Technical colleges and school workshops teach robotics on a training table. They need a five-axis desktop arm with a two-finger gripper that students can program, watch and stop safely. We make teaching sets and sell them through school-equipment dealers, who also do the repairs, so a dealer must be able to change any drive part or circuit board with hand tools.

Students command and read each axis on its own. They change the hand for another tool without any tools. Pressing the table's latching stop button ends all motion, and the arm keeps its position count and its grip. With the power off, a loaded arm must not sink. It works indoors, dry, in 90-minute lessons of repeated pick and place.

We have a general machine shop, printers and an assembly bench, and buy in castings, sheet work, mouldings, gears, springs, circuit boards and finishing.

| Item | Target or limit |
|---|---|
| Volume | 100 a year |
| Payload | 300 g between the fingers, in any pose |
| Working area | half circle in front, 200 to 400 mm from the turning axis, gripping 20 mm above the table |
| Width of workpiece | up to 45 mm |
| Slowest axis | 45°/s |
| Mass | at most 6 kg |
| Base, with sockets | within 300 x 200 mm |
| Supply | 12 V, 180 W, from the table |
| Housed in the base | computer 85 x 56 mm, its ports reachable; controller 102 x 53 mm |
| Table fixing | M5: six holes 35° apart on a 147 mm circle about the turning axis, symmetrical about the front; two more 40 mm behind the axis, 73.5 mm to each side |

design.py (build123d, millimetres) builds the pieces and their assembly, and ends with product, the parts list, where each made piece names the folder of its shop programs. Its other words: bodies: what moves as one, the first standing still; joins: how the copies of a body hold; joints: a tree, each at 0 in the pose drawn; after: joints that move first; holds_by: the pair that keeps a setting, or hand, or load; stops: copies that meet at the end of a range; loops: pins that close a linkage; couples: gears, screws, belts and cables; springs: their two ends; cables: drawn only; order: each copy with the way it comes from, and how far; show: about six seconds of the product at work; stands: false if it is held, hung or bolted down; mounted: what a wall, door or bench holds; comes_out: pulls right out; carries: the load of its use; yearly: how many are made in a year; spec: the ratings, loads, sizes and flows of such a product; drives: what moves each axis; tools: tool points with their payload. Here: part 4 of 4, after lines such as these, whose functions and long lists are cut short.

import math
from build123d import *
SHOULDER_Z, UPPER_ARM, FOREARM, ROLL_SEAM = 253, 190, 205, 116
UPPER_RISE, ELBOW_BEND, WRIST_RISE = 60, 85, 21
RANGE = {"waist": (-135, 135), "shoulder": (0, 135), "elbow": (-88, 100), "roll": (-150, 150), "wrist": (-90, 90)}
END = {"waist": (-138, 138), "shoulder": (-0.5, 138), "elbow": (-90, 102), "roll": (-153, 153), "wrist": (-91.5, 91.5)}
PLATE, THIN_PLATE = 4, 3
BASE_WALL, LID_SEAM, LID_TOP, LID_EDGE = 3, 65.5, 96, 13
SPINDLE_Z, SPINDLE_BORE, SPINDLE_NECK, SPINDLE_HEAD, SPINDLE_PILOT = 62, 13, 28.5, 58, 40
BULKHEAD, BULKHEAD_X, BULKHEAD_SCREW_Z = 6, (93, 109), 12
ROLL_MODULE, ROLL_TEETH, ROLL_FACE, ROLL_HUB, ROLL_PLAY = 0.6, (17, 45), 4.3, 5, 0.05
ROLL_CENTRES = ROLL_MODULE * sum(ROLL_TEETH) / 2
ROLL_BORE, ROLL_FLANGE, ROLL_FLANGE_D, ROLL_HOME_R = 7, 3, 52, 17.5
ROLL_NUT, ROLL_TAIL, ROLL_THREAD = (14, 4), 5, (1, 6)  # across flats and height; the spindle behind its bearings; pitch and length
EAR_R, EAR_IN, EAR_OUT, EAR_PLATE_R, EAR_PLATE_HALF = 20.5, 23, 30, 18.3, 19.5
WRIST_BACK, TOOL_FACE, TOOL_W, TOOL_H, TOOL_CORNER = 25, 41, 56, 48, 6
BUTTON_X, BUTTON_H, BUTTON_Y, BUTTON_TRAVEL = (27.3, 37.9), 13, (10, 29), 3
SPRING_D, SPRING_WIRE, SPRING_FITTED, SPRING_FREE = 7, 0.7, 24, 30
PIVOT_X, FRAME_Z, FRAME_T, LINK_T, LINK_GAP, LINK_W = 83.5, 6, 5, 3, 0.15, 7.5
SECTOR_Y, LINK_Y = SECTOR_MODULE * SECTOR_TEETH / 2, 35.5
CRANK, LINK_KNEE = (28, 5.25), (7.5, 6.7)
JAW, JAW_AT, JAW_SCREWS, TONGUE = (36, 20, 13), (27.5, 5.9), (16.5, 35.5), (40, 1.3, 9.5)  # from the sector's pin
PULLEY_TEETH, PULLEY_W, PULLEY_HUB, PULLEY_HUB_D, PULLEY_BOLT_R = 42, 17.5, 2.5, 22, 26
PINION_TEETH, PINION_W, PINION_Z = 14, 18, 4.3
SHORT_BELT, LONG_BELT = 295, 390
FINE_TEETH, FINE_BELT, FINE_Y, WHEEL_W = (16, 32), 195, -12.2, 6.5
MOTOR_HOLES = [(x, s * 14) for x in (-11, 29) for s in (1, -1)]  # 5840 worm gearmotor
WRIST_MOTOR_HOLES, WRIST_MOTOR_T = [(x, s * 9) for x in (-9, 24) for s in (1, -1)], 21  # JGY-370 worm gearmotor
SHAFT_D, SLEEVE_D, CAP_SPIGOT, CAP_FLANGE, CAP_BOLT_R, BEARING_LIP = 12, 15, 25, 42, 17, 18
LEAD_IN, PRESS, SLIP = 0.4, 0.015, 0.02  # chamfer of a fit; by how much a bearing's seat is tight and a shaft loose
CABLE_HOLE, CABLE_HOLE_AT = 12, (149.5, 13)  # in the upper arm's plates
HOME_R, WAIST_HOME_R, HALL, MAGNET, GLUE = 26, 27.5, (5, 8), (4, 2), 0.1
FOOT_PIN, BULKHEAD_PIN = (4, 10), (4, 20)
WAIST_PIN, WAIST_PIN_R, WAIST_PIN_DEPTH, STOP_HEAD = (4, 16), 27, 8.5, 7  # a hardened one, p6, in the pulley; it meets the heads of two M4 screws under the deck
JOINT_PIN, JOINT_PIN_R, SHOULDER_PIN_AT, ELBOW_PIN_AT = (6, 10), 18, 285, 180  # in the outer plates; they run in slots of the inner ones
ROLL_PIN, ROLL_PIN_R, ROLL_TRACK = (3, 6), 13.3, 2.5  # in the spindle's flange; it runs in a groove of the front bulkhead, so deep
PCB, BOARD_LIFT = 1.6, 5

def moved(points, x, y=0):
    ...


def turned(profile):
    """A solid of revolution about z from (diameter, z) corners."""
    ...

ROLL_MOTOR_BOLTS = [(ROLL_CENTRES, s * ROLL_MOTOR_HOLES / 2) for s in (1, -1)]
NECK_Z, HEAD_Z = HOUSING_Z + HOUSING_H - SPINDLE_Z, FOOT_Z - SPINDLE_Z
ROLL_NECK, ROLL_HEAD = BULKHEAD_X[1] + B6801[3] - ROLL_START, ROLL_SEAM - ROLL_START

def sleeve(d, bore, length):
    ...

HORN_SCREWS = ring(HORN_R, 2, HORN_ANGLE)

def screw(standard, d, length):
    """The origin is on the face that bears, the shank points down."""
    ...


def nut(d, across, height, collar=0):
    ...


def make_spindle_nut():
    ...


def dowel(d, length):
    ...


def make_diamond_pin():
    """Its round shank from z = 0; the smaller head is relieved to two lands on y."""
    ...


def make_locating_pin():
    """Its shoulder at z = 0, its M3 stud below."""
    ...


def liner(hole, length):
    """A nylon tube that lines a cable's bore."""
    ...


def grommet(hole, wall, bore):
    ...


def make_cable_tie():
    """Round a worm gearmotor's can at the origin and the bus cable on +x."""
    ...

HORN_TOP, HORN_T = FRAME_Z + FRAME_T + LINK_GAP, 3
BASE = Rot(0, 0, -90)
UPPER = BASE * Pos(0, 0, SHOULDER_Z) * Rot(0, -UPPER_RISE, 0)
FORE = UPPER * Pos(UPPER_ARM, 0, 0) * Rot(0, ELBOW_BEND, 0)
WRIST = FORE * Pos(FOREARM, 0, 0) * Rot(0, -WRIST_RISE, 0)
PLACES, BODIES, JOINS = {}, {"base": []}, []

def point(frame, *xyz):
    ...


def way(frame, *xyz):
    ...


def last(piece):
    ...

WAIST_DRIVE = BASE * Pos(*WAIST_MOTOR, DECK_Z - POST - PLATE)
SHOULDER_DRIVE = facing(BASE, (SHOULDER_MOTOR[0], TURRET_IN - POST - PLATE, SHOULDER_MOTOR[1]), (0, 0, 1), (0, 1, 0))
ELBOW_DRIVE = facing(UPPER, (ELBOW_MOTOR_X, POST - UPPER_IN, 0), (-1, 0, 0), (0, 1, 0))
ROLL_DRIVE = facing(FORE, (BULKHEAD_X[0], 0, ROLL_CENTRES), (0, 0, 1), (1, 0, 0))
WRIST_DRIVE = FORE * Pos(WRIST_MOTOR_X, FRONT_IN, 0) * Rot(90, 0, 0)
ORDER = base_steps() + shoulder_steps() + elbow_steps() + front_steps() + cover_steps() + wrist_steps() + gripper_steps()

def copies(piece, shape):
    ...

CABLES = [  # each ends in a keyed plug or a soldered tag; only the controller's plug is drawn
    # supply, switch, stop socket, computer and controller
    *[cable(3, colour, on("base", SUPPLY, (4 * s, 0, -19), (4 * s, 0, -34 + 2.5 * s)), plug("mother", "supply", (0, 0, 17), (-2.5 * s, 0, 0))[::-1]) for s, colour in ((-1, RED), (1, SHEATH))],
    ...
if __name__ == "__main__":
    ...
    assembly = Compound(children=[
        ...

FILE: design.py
        *copies("Board spacer", sleeve(6, 3.2, BOARD_LIFT)),  # Board spacer
        *copies("Waist liner", liner(SPINDLE_BORE, HEAD_Z + PULLEY_W - 5)),  # Waist liner
        *copies("Roll liner", liner(ROLL_BORE, ROLL_HEAD)),  # Roll liner
        *copies("Lead liner", liner(HALL[0] + GLUE, 1.25 * PLATE)),  # Lead liner
        *copies("Bus grommet", grommet(CABLE_HOLE, PLATE, 3)),  # Bus grommet
        *copies("Lead grommet", grommet(HALL[0] + GLUE, BULKHEAD, 3)),  # Lead grommet
        *copies("Cable grip", sleeve(5.6, 3, 5)),  # Cable grip
        *copies("Cable tie", make_cable_tie()),  # Cable tie
        *copies("Spindle nut", make_spindle_nut()),  # Spindle nut
        *copies("Locating pin", make_locating_pin()),  # Locating pin
        *copies("Diamond pin", make_diamond_pin()),  # Diamond pin
        *copies("Dowel 3x6", dowel(*ROLL_PIN)),  # Dowel 3x6
        *copies("Dowel 4x10", dowel(*FOOT_PIN)),  # Dowel 4x10
        *copies("Dowel 4x16", dowel(WAIST_PIN[0] + PRESS, WAIST_PIN[1])),  # Dowel 4x16
        *copies("Dowel 4x20", dowel(*BULKHEAD_PIN)),  # Dowel 4x20
        *copies("Dowel 6x10", dowel(*JOINT_PIN)),  # Dowel 6x10
        *copies("Shaft washer", sleeve(15, 5.3, 1.2)),  # Shaft washer
        *copies("Locknut M3", nut(3, 5.5, 2.4, 1.6)),  # Locknut M3
        *copies("Insert M3x4", turned([(3, 0), (4, 0), (4, -4), (3, -4)])),  # Insert M3x4
        *copies("Button screw M2.5x8", screw("ISO7380", 2.5, 8)),  # Button screw M2.5x8
        *copies("Button screw M3x5", screw("ISO7380", 3, 5)),  # Button screw M3x5
        *copies("Button screw M3x8", screw("ISO7380", 3, 8)),  # Button screw M3x8
        *copies("Button screw M3x10", screw("ISO7380", 3, 10)),  # Button screw M3x10
        *copies("Button screw M4x8", screw("ISO7380", 4, 8)),  # Button screw M4x8
        *copies("Button screw M4x10", screw("ISO7380", 4, 10)),  # Button screw M4x10
        *copies("Button screw M5x10", screw("ISO7380", 5, 10)),  # Button screw M5x10
        *copies("Cap screw M2.5x10", screw("ISO4762", 2.5, 10)),  # Cap screw M2.5x10
        *copies("Cap screw M3x6", screw("ISO4762", 3, 6)),  # Cap screw M3x6
        *copies("Cap screw M3x12", screw("ISO4762", 3, 12)),  # Cap screw M3x12
        *copies("Cap screw M3x20", screw("ISO4762", 3, 20)),  # Cap screw M3x20
        *copies("Cap screw M4x8", screw("ISO4762", 4, 8)),  # Cap screw M4x8
        *copies("Stop screw M4x8", screw("ISO4762", 4, 8)),  # Stop screw M4x8
        *copies("Countersunk screw M3x6", screw("ISO10642", 3, 6)),  # Countersunk screw M3x6
        *copies("Countersunk screw M3x8", screw("ISO10642", 3, 8)),  # Countersunk screw M3x8
        *copies("Countersunk screw M3x10", screw("ISO10642", 3, 10)),  # Countersunk screw M3x10
        *copies("Countersunk screw M4x10", screw("ISO10642", 4, 10)),  # Countersunk screw M4x10
        *copies("Black screw M3x25", screw("ISO10642", 3, 25)),  # Black screw M3x25
        *copies("Set screw M2.5x3", screw("ISO4026", 2.5, 3)),  # Set screw M2.5x3
        *copies("Set screw M3x3", screw("ISO4026", 3, 3)),  # Set screw M3x3
        *copies("Set screw M3x4", screw("ISO4026", 3, 4)),  # Set screw M3x4
        *copies("Set screw M3x6", screw("ISO4026", 3, 6)),  # Set screw M3x6
        *copies("Set screw M4x4", screw("ISO4026", 4, 4)),  # Set screw M4x4
        *copies("Tapping screw 2.2x6.5", screw("TAPPING", 2.2, 6.5)),  # Tapping screw 2.2x6.5
        *copies("Tapping screw 2.2x9.5", screw("TAPPING", 2.2, 9.5)),  # Tapping screw 2.2x9.5
        *copies("Tapping screw 2.9x9.5", screw("TAPPING", 2.9, 9.5)),  # Tapping screw 2.9x9.5
        *copies("Slotted screw M3x8", screw("DIN85", 3, 8)),  # Slotted screw M3x8
        *copies("Slotted screw M3x14", screw("DIN85", 3, 14)),  # Slotted screw M3x14
        *copies("Slotted screw M3x16", screw("DIN85", 3, 16)),  # Slotted screw M3x16
    ])


ALU, STAINLESS, BRASS, WHITE, BLACK = "aluminium 6061-T6", "stainless steel 303", "brass C360", "#f4f4f2 plastic", "#232125 plastic"
WORM_MOTOR = "DC motor 5840 with worm gear, 12 V 2 A, 30 rpm, 2.5 N m, self-locking, with Hall encoder"
ROLL_MOTOR = "geared DC motor 20 mm, 313:1, 12 V 0.3 A, 45 rpm, 0.3 N m, with Hall encoder"
WRIST_MOTOR = "DC motor JGY-370 with worm gear, 12 V 0.5 A, 30 rpm, 0.55 N m, self-locking, with Hall encoder, tapped M3 from the back"
HOBBY_SERVO = "standard hobby servo with metal gears and round aluminium horn, 5 V 1.5 A, 1 N m at stall"
BELT_RATIO, ROLL_RATIO, WRIST_RATIO, YIELD = PULLEY_TEETH / PINION_TEETH, ROLL_TEETH[1] / ROLL_TEETH[0], FINE_TEETH[1] / FINE_TEETH[0], 0.95
JAW_TRAVEL = (-27.2, 25.9)  # from 50 mm open to shut
POSE = {"waist": 0, "shoulder": UPPER_RISE, "elbow": ELBOW_BEND, "roll": 0, "wrist": -WRIST_RISE}


def made(folder, material, finish):
    return {"folder": folder, "material": material, "finish": finish}


def bought(name, finish, grams, **more):
    return {"bought": name, "finish": finish, "grams": grams, **more}


def thread(d, start, end, male=False, pitch=None):
    return {"male": male, "d": d, "pitch": pitch or {2.5: 0.45, 3: 0.5, 4: 0.7}[d], "from": start, "to": end}


def threads(points, d, z0, z1):
    return [thread(d, (x, y, z0), (x, y, z1)) for x, y in points]


def hinge(name, on, moves, frame, axis, **more):
    return {"name": name, "type": "hinge", "on": on, "moves": moves, "at": point(frame, 0, 0, 0), "axis": way(frame, *axis), **more}


def from_pose(joint, angles):
    return sorted((angle - POSE[joint]) * (-1 if joint == "shoulder" else 1) for angle in angles)


def end_stops(joint, *pairs):
    return [{"joint": joint, "at": at, "between": list(pair)} for at, pair in zip(from_pose(joint, END[joint]), 2 * pairs)]


def drive(joint, motor, k, ratio, rated, peak, speed):
    """rated and peak: the gearmotor's, in N m."""
    return {"joint": joint, "by": [f"{motor}-{k}", f"{motor} shaft-{k}"], "rated": round(rated * ratio * YIELD, 2), "peak": round(peak * ratio * YIELD, 2), "speed": speed, "brake": False}


def grip_at(y, x=0, out=0):
    return WRIST * Pos(PIVOT_X + x, y + out, FRAME_Z + FRAME_T)


BUTTON_MID = sum(BUTTON_X) / 2

product = {
    "name": "Five-axis desktop teaching arm with gripper",
    "yearly": 100,
    "pieces": {
        "Base shell": made("base_shell", "ABS", WHITE),
        "Base lid": made("base_lid", "ABS", WHITE),
        "Turret cover": made("turret_cover", "ABS", WHITE),
        "Upper arm cover": made("upper_cover", "ABS", WHITE),
        "Near rear forearm cover": made("near_rear_cover", "ABS", WHITE),
        "Far rear forearm cover": made("far_rear_cover", "ABS", WHITE),
        "Front forearm cover": made("front_cover", "ABS", WHITE),
        "Wrist cover": made("wrist_cover", "ABS", WHITE),
        "Wrist back": made("wrist_back", "ABS", WHITE),
        "Base plate": made("base_plate", ALU, "aluminium"),
        "Deck": made("deck", ALU, "aluminium"),
        "Motor plate": made("motor_plate", ALU, "aluminium"),
        "Turret plate": made("turret_plate", ALU, "aluminium"),
        "Upper arm plate": made("upper_plate", ALU, "aluminium"),
        "Rear forearm plate": made("rear_plate", ALU, "aluminium"),
        "Near front plate": made("near_front_plate", ALU, "aluminium"),
        "Far front plate": made("far_front_plate", ALU, "aluminium"),
        "Ear plate": made("ear_plate", ALU, "aluminium"),
        "Tool plate": made("tool_plate", ALU, "aluminium"),
        "Foot block": made("foot_block", ALU, "aluminium"),
        "Motor bulkhead": made("motor_bulkhead", ALU, "aluminium"),
        "Front bulkhead": made("front_bulkhead", ALU, "aluminium"),
        "Yoke bar": made("yoke_bar", ALU, "aluminium"),
        "Wrist bar": made("wrist_bar", ALU, "aluminium"),
        "Joint pulley": made("joint_pulley", ALU, "aluminium"),
        "Waist pulley": made("waist_pulley", ALU, "aluminium"),
        "Waist housing": made("waist_housing", ALU, "aluminium"),
        "Waist spindle": made("waist_spindle", ALU, "aluminium"),
        "Bearing cap": made("bearing_cap", ALU, "aluminium"),
        "Roll spindle": made("roll_spindle", ALU, "aluminium"),
        "Pillar": made("pillar", ALU, "aluminium"),
        "Turret tie": made("turret_tie", ALU, "aluminium"),
        "Upper arm tie": made("upper_tie", ALU, "aluminium"),
        "Motor post": made("motor_post", ALU, "aluminium"),
        "Waist spacer": made("waist_spacer", ALU, "aluminium"),
        "Short sleeve": made("short_sleeve", ALU, "aluminium"),
        "Long sleeve": made("long_sleeve", ALU, "aluminium"),
        "Shoulder shaft": made("shoulder_shaft", STAINLESS, "stainless steel"),
        "Elbow shaft": made("elbow_shaft", STAINLESS, "stainless steel"),
        "Idle stub": made("idle_stub", STAINLESS, "stainless steel"),
        "Driven stub": made("driven_stub", STAINLESS, "stainless steel"),
        "Roll pinion": made("roll_pinion", STAINLESS, "stainless steel"),
        "Roll gear": made("roll_gear", BRASS, "brass"),
        "Long bush": made("long_bush", BRASS, "brass"),
        "Short bush": made("short_bush", BRASS, "brass"),
        "Latch spring": made("latch_spring", "spring steel", "steel"),
        "Board rail": made("board_rail", "ABS", BLACK),
        "Latch button": made("latch_button", "ABS", BLACK),
        "Tool back": made("tool_back", "ABS", BLACK),
        "Tool box": made("tool_box", "ABS", BLACK),
        "Gripper frame": made("gripper_frame", "ABS", BLACK),
        "Near jaw": made("near_jaw", "ABS", BLACK),
        "Far jaw": made("far_jaw", "ABS", BLACK),
        "Jaw pad": made("jaw_pad", "rubber NBR", "black rubber"),
        "Idle sector": made("idle_sector", "acetal (POM)", WHITE),
        "Servo sector": made("servo_sector", "acetal (POM)", WHITE),
        "Finger link": made("finger_link", "acetal (POM)", WHITE),
        "Finger": made("finger", "acetal (POM)", WHITE),
        "Motherboard": made("motherboard", "FR4", "green plastic"),
        "Drive board": made("drive_board", "FR4", "green plastic"),
        "Small drive board": made("small_drive_board", "FR4", "green plastic"),
        "Tool board": made("tool_board", "FR4", "green plastic"),
        "Worm gearmotor": bought(WORM_MOTOR, "steel", 330, threads=threads(MOTOR_HOLES, 4, 0, -8)),
        "Worm gearmotor shaft": bought(WORM_MOTOR, "steel", 20),
        "Roll gearmotor": bought(ROLL_MOTOR, "steel", 47, threads=threads(moved(ROLL_MOTOR_BOLTS, -ROLL_CENTRES), 2.5, 0, -5)),
        "Roll gearmotor shaft": bought(ROLL_MOTOR, "steel", 3),
        "Wrist gearmotor": bought(WRIST_MOTOR, "steel", 150, threads=threads(WRIST_MOTOR_HOLES, 3, 0, 7)),
        "Wrist gearmotor shaft": bought(WRIST_MOTOR, "steel", 8),
        "Servo": bought(HOBBY_SERVO, BLACK, 56),
        "Servo horn": bought(HOBBY_SERVO, BLACK, 3, material=ALU, threads=threads(HORN_SCREWS, 2.5, HORN_TOP, HORN_TOP - HORN_T)),
        "Pinion 5M": bought("timing pulley HTD 5M, 14 teeth, 15 wide, bore 8", "aluminium", 14, material=ALU, threads=[thread(4, (4 * x, 4 * y, PINION_W / 2), (9 * x, 9 * y, PINION_W / 2)) for x, y in ((1, 0), (0, -1))]),
        "Pinion 3GT": bought("timing pulley 3GT, 16 teeth, 6 wide, bore 6", "aluminium", 4, material=ALU, threads=[thread(3, (3, 0, 4.2), (7, 0, 4.2))]),
        "Wrist pulley": bought("timing pulley 3GT, 32 teeth, 6 wide, no flanges, bore 8", "aluminium", 11, material=ALU, threads=[thread(3, (4, 0, WHEEL_W / 2), (14, 0, WHEEL_W / 2))]),
        "Waist belt": bought(f"timing belt HTD {SHORT_BELT}-5M-15, glass cord", "black rubber", 17, material="rubber CR"),
        "Shoulder belt": bought(f"timing belt HTD {LONG_BELT}-5M-15, glass cord", "black rubber", 22, material="rubber CR"),
        "Elbow belt": bought(f"timing belt HTD {SHORT_BELT}-5M-15, glass cord", "black rubber", 17, material="rubber CR"),
        "Wrist belt": bought(f"timing belt {FINE_BELT}-3GT-6, glass cord", "black rubber", 3, material="rubber CR"),
        "Bearing 6805 outer ring": {"bought": "BEARING 6805"},
        "Bearing 6805 inner ring": {"bought": "BEARING 6805"},
        "Bearing 6801 outer ring": {"bought": "BEARING 6801"},
        "Bearing 6801 inner ring": {"bought": "BEARING 6801"},
        "Bearing MF128 outer ring": bought("flanged ball bearing MF128ZZ, 8 x 12 x 3.5", "steel", 0.8),
        "Bearing MF128 inner ring": bought("flanged ball bearing MF128ZZ, 8 x 12 x 3.5", "steel", 0.5),
        "Home switch": bought("Hall switch 3.3 V, potted 5 x 8", BLACK, 0.5),
        "Home magnet": {"bought": "MAGNET 4x2"},
        "Controller": bought("controller board Arduino Mega 2560, 5 V, with an angled, keyed pin header as its only one", "blue plastic", 34),
        "Computer": bought("single-board computer Raspberry Pi, 5 V 3 A", "green plastic", 46),
        "Supply socket": bought("panel socket SP21, 2 poles, 30 A", BLACK, 14, threads=[thread(21, (0, 0, 0), (0, 0, -11), True, 1)]),
        "Supply nut": bought("panel nut M21x1", BLACK, 1.5, threads=[thread(21, (0, 0, 0), (0, 0, 5), False, 1)]),
        "Socket nut": {"bought": "ISO4035 M8x1"},
        "Power switch": bought("latching push switch 16 mm, 12 V 5 A", BLACK, 8, threads=[thread(16, (0, 0, 0), (0, 0, -10), True, 1)]),
        "Stop socket": bought("panel socket M8, 3 poles, 30 V 3 A, for the stop button on the table", "steel", 5, threads=[thread(8, (0, 0, 0), (0, 0, -8), True, 1)]),
        "Panel nut": bought("panel nut M16x1", BLACK, 1, threads=[thread(16, (0, 0, 0), (0, 0, 3), False, 1)]),
        "Tool socket": bought("keyed socket, 4 poles, 3 A", BLACK, 1),
        "Tool plug": bought("keyed plug, 4 poles, 3 A", BLACK, 1),
        "Board spacer": bought("nylon spacer 3.2 x 6 x 5", "white plastic", 0.1, material="PA6"),
        "Waist liner": bought("nylon liner for a bore of 13", BLACK, 0.5, material="PA6"),
        "Roll liner": bought("nylon liner for a bore of 7", BLACK, 0.5, material="PA6"),
        "Lead liner": bought("nylon liner for a bore of 5", BLACK, 0.1, material="PA6"),
        "Bus grommet": bought("rubber grommet for a hole of 12, gripping a cable of 3", "black rubber", 0.8, material="rubber CR"),
        "Lead grommet": bought("rubber grommet for a hole of 5, bore 3", "black rubber", 0.2, material="rubber CR"),
        "Cable grip": bought("rubber cable sleeve 3 x 5.6 x 5", "black rubber", 0.1, material="rubber CR"),
        "Cable tie": bought("nylon cable tie 2.5 x 150", BLACK, 0.4, material="PA6", flexible=True),
        "Spindle nut": bought("thin hexagon nut M12x1, 14 across flats", "zinc steel", 2, threads=[thread(SHAFT_D, (0, 0, 0), (0, 0, ROLL_NUT[1]), False, ROLL_THREAD[0])]),
        "Locating pin": bought("tapered locating pin 5.5 x 8, with M3 stud and hexagon socket", "stainless steel", 1.6, threads=[thread(3, (0, 0, 0), (0, 0, -10), True)]),
        "Diamond pin": bought("diamond locating pin, small head, hardened and ground: shank 5 p6 x 5.8, head 3.98 x 4.2", "steel", 1.1),
        **{f"Dowel {d}x{length}": {"bought": f"ISO2338 {d}x{length}"} for d, length in (ROLL_PIN, FOOT_PIN, BULKHEAD_PIN, JOINT_PIN)},
        "Dowel 4x16": bought("dowel pin, hardened and ground to 58 HRC, 4 p6 x 16", "steel", 1.6),
        "Shaft washer": bought("large washer ISO 7093 M5", "zinc steel", 1.5),
        "Locknut M3": {"bought": "ISO10511 M3"},
        "Insert M3x4": {"bought": "INSERT M3x4"},
        "Button screw M2.5x8": {"bought": "ISO7380 M2.5x8", "finish": "zinc steel"},
        "Button screw M3x5": {"bought": "ISO7380 M3x5", "finish": "zinc steel"},
        "Button screw M3x8": {"bought": "ISO7380 M3x8", "finish": "zinc steel"},
        "Button screw M3x10": {"bought": "ISO7380 M3x10", "finish": "zinc steel"},
        "Button screw M4x8": {"bought": "ISO7380 M4x8", "finish": "zinc steel"},
        "Button screw M4x10": {"bought": "ISO7380 M4x10", "finish": "zinc steel"},
        "Button screw M5x10": {"bought": "ISO7380 M5x10", "finish": "zinc steel"},
        "Cap screw M2.5x10": {"bought": "ISO4762 M2.5x10", "finish": "zinc steel"},
        "Cap screw M3x6": {"bought": "ISO4762 M3x6", "finish": "zinc steel"},
        "Cap screw M3x12": {"bought": "ISO4762 M3x12", "finish": "zinc steel"},
        "Cap screw M3x20": {"bought": "ISO4762 M3x20", "finish": "zinc steel"},
        "Cap screw M4x8": {"bought": "ISO4762 M4x8", "finish": "zinc steel"},
        "Stop screw M4x8": {"bought": "ISO4762 M4x8"},
        "Countersunk screw M3x6": {"bought": "ISO10642 M3x6", "finish": "zinc steel"},
        "Countersunk screw M3x8": {"bought": "ISO10642 M3x8", "finish": "zinc steel"},
        "Countersunk screw M3x10": {"bought": "ISO10642 M3x10", "finish": "zinc steel"},
        "Countersunk screw M4x10": {"bought": "ISO10642 M4x10", "finish": "zinc steel"},
        "Black screw M3x25": {"bought": "ISO10642 M3x25"},
        "Set screw M2.5x3": {"bought": "ISO4026 M2.5x3"},
        "Set screw M3x3": {"bought": "ISO4026 M3x3"},
        "Set screw M3x4": {"bought": "ISO4026 M3x4"},
        "Set screw M3x6": {"bought": "ISO4026 M3x6"},
        "Set screw M4x4": {"bought": "ISO4026 M4x4"},
        "Tapping screw 2.2x6.5": {"bought": "TAPPING 2.2x6.5"},
        "Tapping screw 2.2x9.5": {"bought": "TAPPING 2.2x9.5"},
        "Tapping screw 2.9x9.5": {"bought": "TAPPING 2.9x9.5"},
        "Slotted screw M3x8": bought("slotted pan head screw DIN 85 M3x8", "zinc steel", 1, threads=[thread(3, (0, 0, 0), (0, 0, -8), True)]),
        "Slotted screw M3x14": bought("slotted pan head screw DIN 85 M3x14", "zinc steel", 1, threads=[thread(3, (0, 0, 0), (0, 0, -14), True)]),
        "Slotted screw M3x16": bought("slotted pan head screw DIN 85 M3x16", "zinc steel", 1, threads=[thread(3, (0, 0, 0), (0, 0, -16), True)]),
    },
    "bodies": BODIES,
    "joins": JOINS,  # screws and set screws in metal are also locked with a medium thread-locker
    "joints": [
        hinge("waist", "base", "turret", BASE * Pos(0, 0, LID_TOP), (0, 0, 1), range=from_pose("waist", RANGE["waist"])),
        hinge("shoulder", "turret", "upper arm", UPPER, (0, 1, 0), range=from_pose("shoulder", RANGE["shoulder"])),
        hinge("elbow", "upper arm", "rear forearm", FORE, (0, 1, 0), range=from_pose("elbow", RANGE["elbow"])),
        hinge("roll", "rear forearm", "front forearm", FORE * Pos(ROLL_SEAM, 0), (1, 0, 0), range=from_pose("roll", RANGE["roll"])),
        hinge("wrist", "front forearm", "wrist", WRIST, (0, 1, 0), range=from_pose("wrist", RANGE["wrist"])),
        hinge("waist motor", "base", "waist motor", WAIST_DRIVE, (0, 0, 1)),
        hinge("shoulder motor", "turret", "shoulder motor", SHOULDER_DRIVE, (0, 0, 1)),
        hinge("elbow motor", "upper arm", "elbow motor", ELBOW_DRIVE, (0, 0, 1)),
        hinge("roll motor", "rear forearm", "roll motor", ROLL_DRIVE, (0, 0, 1)),
        hinge("wrist motor", "front forearm", "wrist motor", WRIST_DRIVE, (0, 0, -1)),
        *[{"name": f"{name} button", "type": "slide", "on": "wrist", "moves": f"{name} button", "at": point(WRIST, BUTTON_MID, s * EAR_IN, 0), "axis": way(WRIST, 0, -s, 0), "range": [0, BUTTON_TRAVEL]} for s, name in ((1, "near"), (-1, "far"))],
        {"name": "tool change", "type": "slide", "on": "wrist", "moves": "tool", "at": point(WRIST, TOOL_FACE, 0, 0), "axis": way(WRIST, 1, 0, 0), "range": [0, 12], "comes_out": True,
         "after": {"near button": BUTTON_TRAVEL - 0.2, "far button": BUTTON_TRAVEL - 0.2}, "holds_by": ["Latch button-1", "Tool back-1"]},  # both hooks hold it
        hinge("grip", "tool", "far sector", grip_at(-SECTOR_Y), (0, 0, 1), range=JAW_TRAVEL),
        hinge("near sector", "tool", "near sector", grip_at(SECTOR_Y), (0, 0, 1)),
        *[hinge(f"{name} link", "tool", f"{name} link", grip_at(s * LINK_Y), (0, 0, 1)) for s, name in ((1, "near"), (-1, "far"))],
        *[hinge(f"{name} finger", f"{name} sector", f"{name} finger", grip_at(s * SECTOR_Y, CRANK[0], s * CRANK[1]), (0, 0, 1)) for s, name in ((1, "near"), (-1, "far"))],
    ],
    "loops": [{"between": [f"{name} link", f"{name} finger"], "at": point(grip_at(s * LINK_Y, CRANK[0], s * CRANK[1]), 0, 0, 0), "axis": way(WRIST, 0, 0, 1)} for s, name in ((1, "near"), (-1, "far"))],
    "stops": [
        *end_stops("waist", ("Dowel 4x16-1", "Stop screw M4x8-1"), ("Dowel 4x16-1", "Stop screw M4x8-2")),
        *end_stops("shoulder", ("Upper arm plate-1", "Dowel 6x10-1")),
        *end_stops("elbow", ("Rear forearm plate-2", "Dowel 6x10-2")),
        *end_stops("roll", ("Dowel 3x6-1", "Front bulkhead-1")),
        *end_stops("wrist", (last("Dowel 4x10"), "Far front plate-1")),
        *[{"joint": f"{name} button", "at": at, "between": [f"Latch button-{k}", "Tool plate-1"]} for k, name in ((1, "near"), (2, "far")) for at in (0, BUTTON_TRAVEL)],
    ],
    "springs": [{"copy": "Latch spring-1", "from": ["far button", point(WRIST, BUTTON_MID, -SPRING_FITTED / 2, 0)], "to": ["near button", point(WRIST, BUTTON_MID, SPRING_FITTED / 2, 0)]}],
    "couples": [
        {"follows": "waist motor", "drive": "waist", "between": ["Pinion 5M-1", "Waist pulley-1"], "belt": "Waist belt-1"},
        {"follows": "shoulder motor", "drive": "shoulder", "between": ["Pinion 5M-2", "Joint pulley-1"], "belt": "Shoulder belt-1"},
        {"follows": "elbow motor", "drive": "elbow", "between": ["Pinion 5M-3", "Joint pulley-3"], "belt": "Elbow belt-1"},
        {"follows": "roll motor", "drive": "roll", "ratio": -ROLL_RATIO, "between": ["Roll pinion-1", "Roll gear-1"]},
        {"follows": "wrist motor", "drive": "wrist", "between": ["Pinion 3GT-1", "Wrist pulley-1"], "belt": "Wrist belt-1"},
        {"follows": "near sector", "drive": "grip", "ratio": -1, "between": ["Idle sector-1", "Servo sector-1"]},
    ],
    "drives": [
        drive("waist", "Worm gearmotor", 1, BELT_RATIO, 2.5, 3.6, 60),
        drive("shoulder", "Worm gearmotor", 2, BELT_RATIO, 2.5, 3.6, 45),
        drive("elbow", "Worm gearmotor", 3, BELT_RATIO, 2.5, 3.6, 60),
        drive("roll", "Roll gearmotor", 1, ROLL_RATIO, 0.3, 0.5, 90),
        drive("wrist", "Wrist gearmotor", 1, WRIST_RATIO, 0.55, 0.8, 90),
        {"joint": "grip", "by": ["Servo-1", "Servo horn-1"], "rated": 0.5, "peak": 1, "speed": 300},  # 9 N at each jaw for good, 17 N for the seconds of a lift
    ],
    "tools": [{"on": "Gripper frame-1", "at": point(WRIST, PIVOT_X + CRANK[0] + JAW_AT[0], 0, FRAME_Z + FRAME_T / 2), "payload_kg": 0.3}],

    # Rails, from a 12 V 15 A bench supply through the 30 A socket and an XT30 plug (9 A at rated torques, 12.9 A with all at their limits):
    # - control, 3 A fuse and power switch: the 5 V 3 A converter for computer and controller, and through a 1.5 A fuse the logic rail;
    # - logic, 1 A: the stop circuit, 3.3 V on each board for its chips, encoder and home switch, and the tool (5 V 2 A for the servo);
    # - motors, through a soft-start MOSFET and a 16 A relay in series, then a fuse a branch: waist 4 A (3 A at the limit), shoulder and
    #   elbow 6.3 A (6 A), roll and wrist 2 A (1.6 A).
    # The latching stop button on the table (supply and button are not drawn) opens MOSFET and relay, whose back contact brakes the motors.
    # Logic stays on, so the counts and the grip are kept; the controller reads both switches back, and only its start pulse closes them.
    # The waist board has its own lead. The arm's bus (a pair of 0.5 mm2 for shoulder and elbow; pairs of 0.14 mm2 for forearm motors,
    # logic and CAN) runs shoulder, elbow; six cores go on to roll and wrist board, and logic and CAN to tool socket and tool board.
    # A TVS array guards CAN at each of the motherboard's two bus sockets; the stop button's plug fits no other socket there.
    # Each motor has the bridge of its own board (MOSFETs, 3 A; a DRV8870, 0.8 A, on the small boards) and one ribbon for winding
    # and encoder; each home switch has a ribbon to the same board. Without power, worm gears hold four axes. The roll's load asks
    # 0.21 N m of its 313:1 gearbox, which takes an estimated 0.4 N m to drive back.
    "cables": CABLES,
    "order": ORDER,
    "show": [
        {"move": {"waist": -35, "shoulder": 32, "elbow": 5, "wrist": 40, "grip": -24}, "seconds": 1.3},
        {"move": {"grip": 15}, "seconds": 0.4},
        {"move": {"waist": 10, "shoulder": -20, "elbow": -35, "roll": 90, "wrist": -30}, "seconds": 1.4},
        {"move": {"waist": 60, "shoulder": 30, "elbow": 0, "roll": 0, "wrist": 45}, "seconds": 1.4},
        {"move": {"grip": -26}, "seconds": 0.4},
        {"move": {"waist": 0, "shoulder": 0, "elbow": 0, "wrist": 0, "grip": 0}, "seconds": 1.3},
    ],
    "carries": [{"on": ["Near jaw-1", "Far jaw-1"], "newtons": 3}],
    "stands": False,
    "mounted": ["Base shell-1", "Base plate-1"],  # by eight M5 bolts, which belong to the table
    "spec": {"grams": 4600, "volts": 12, "watts": 180, "loads": [{"joint": "grip", "newton_metres": 1}]},
}
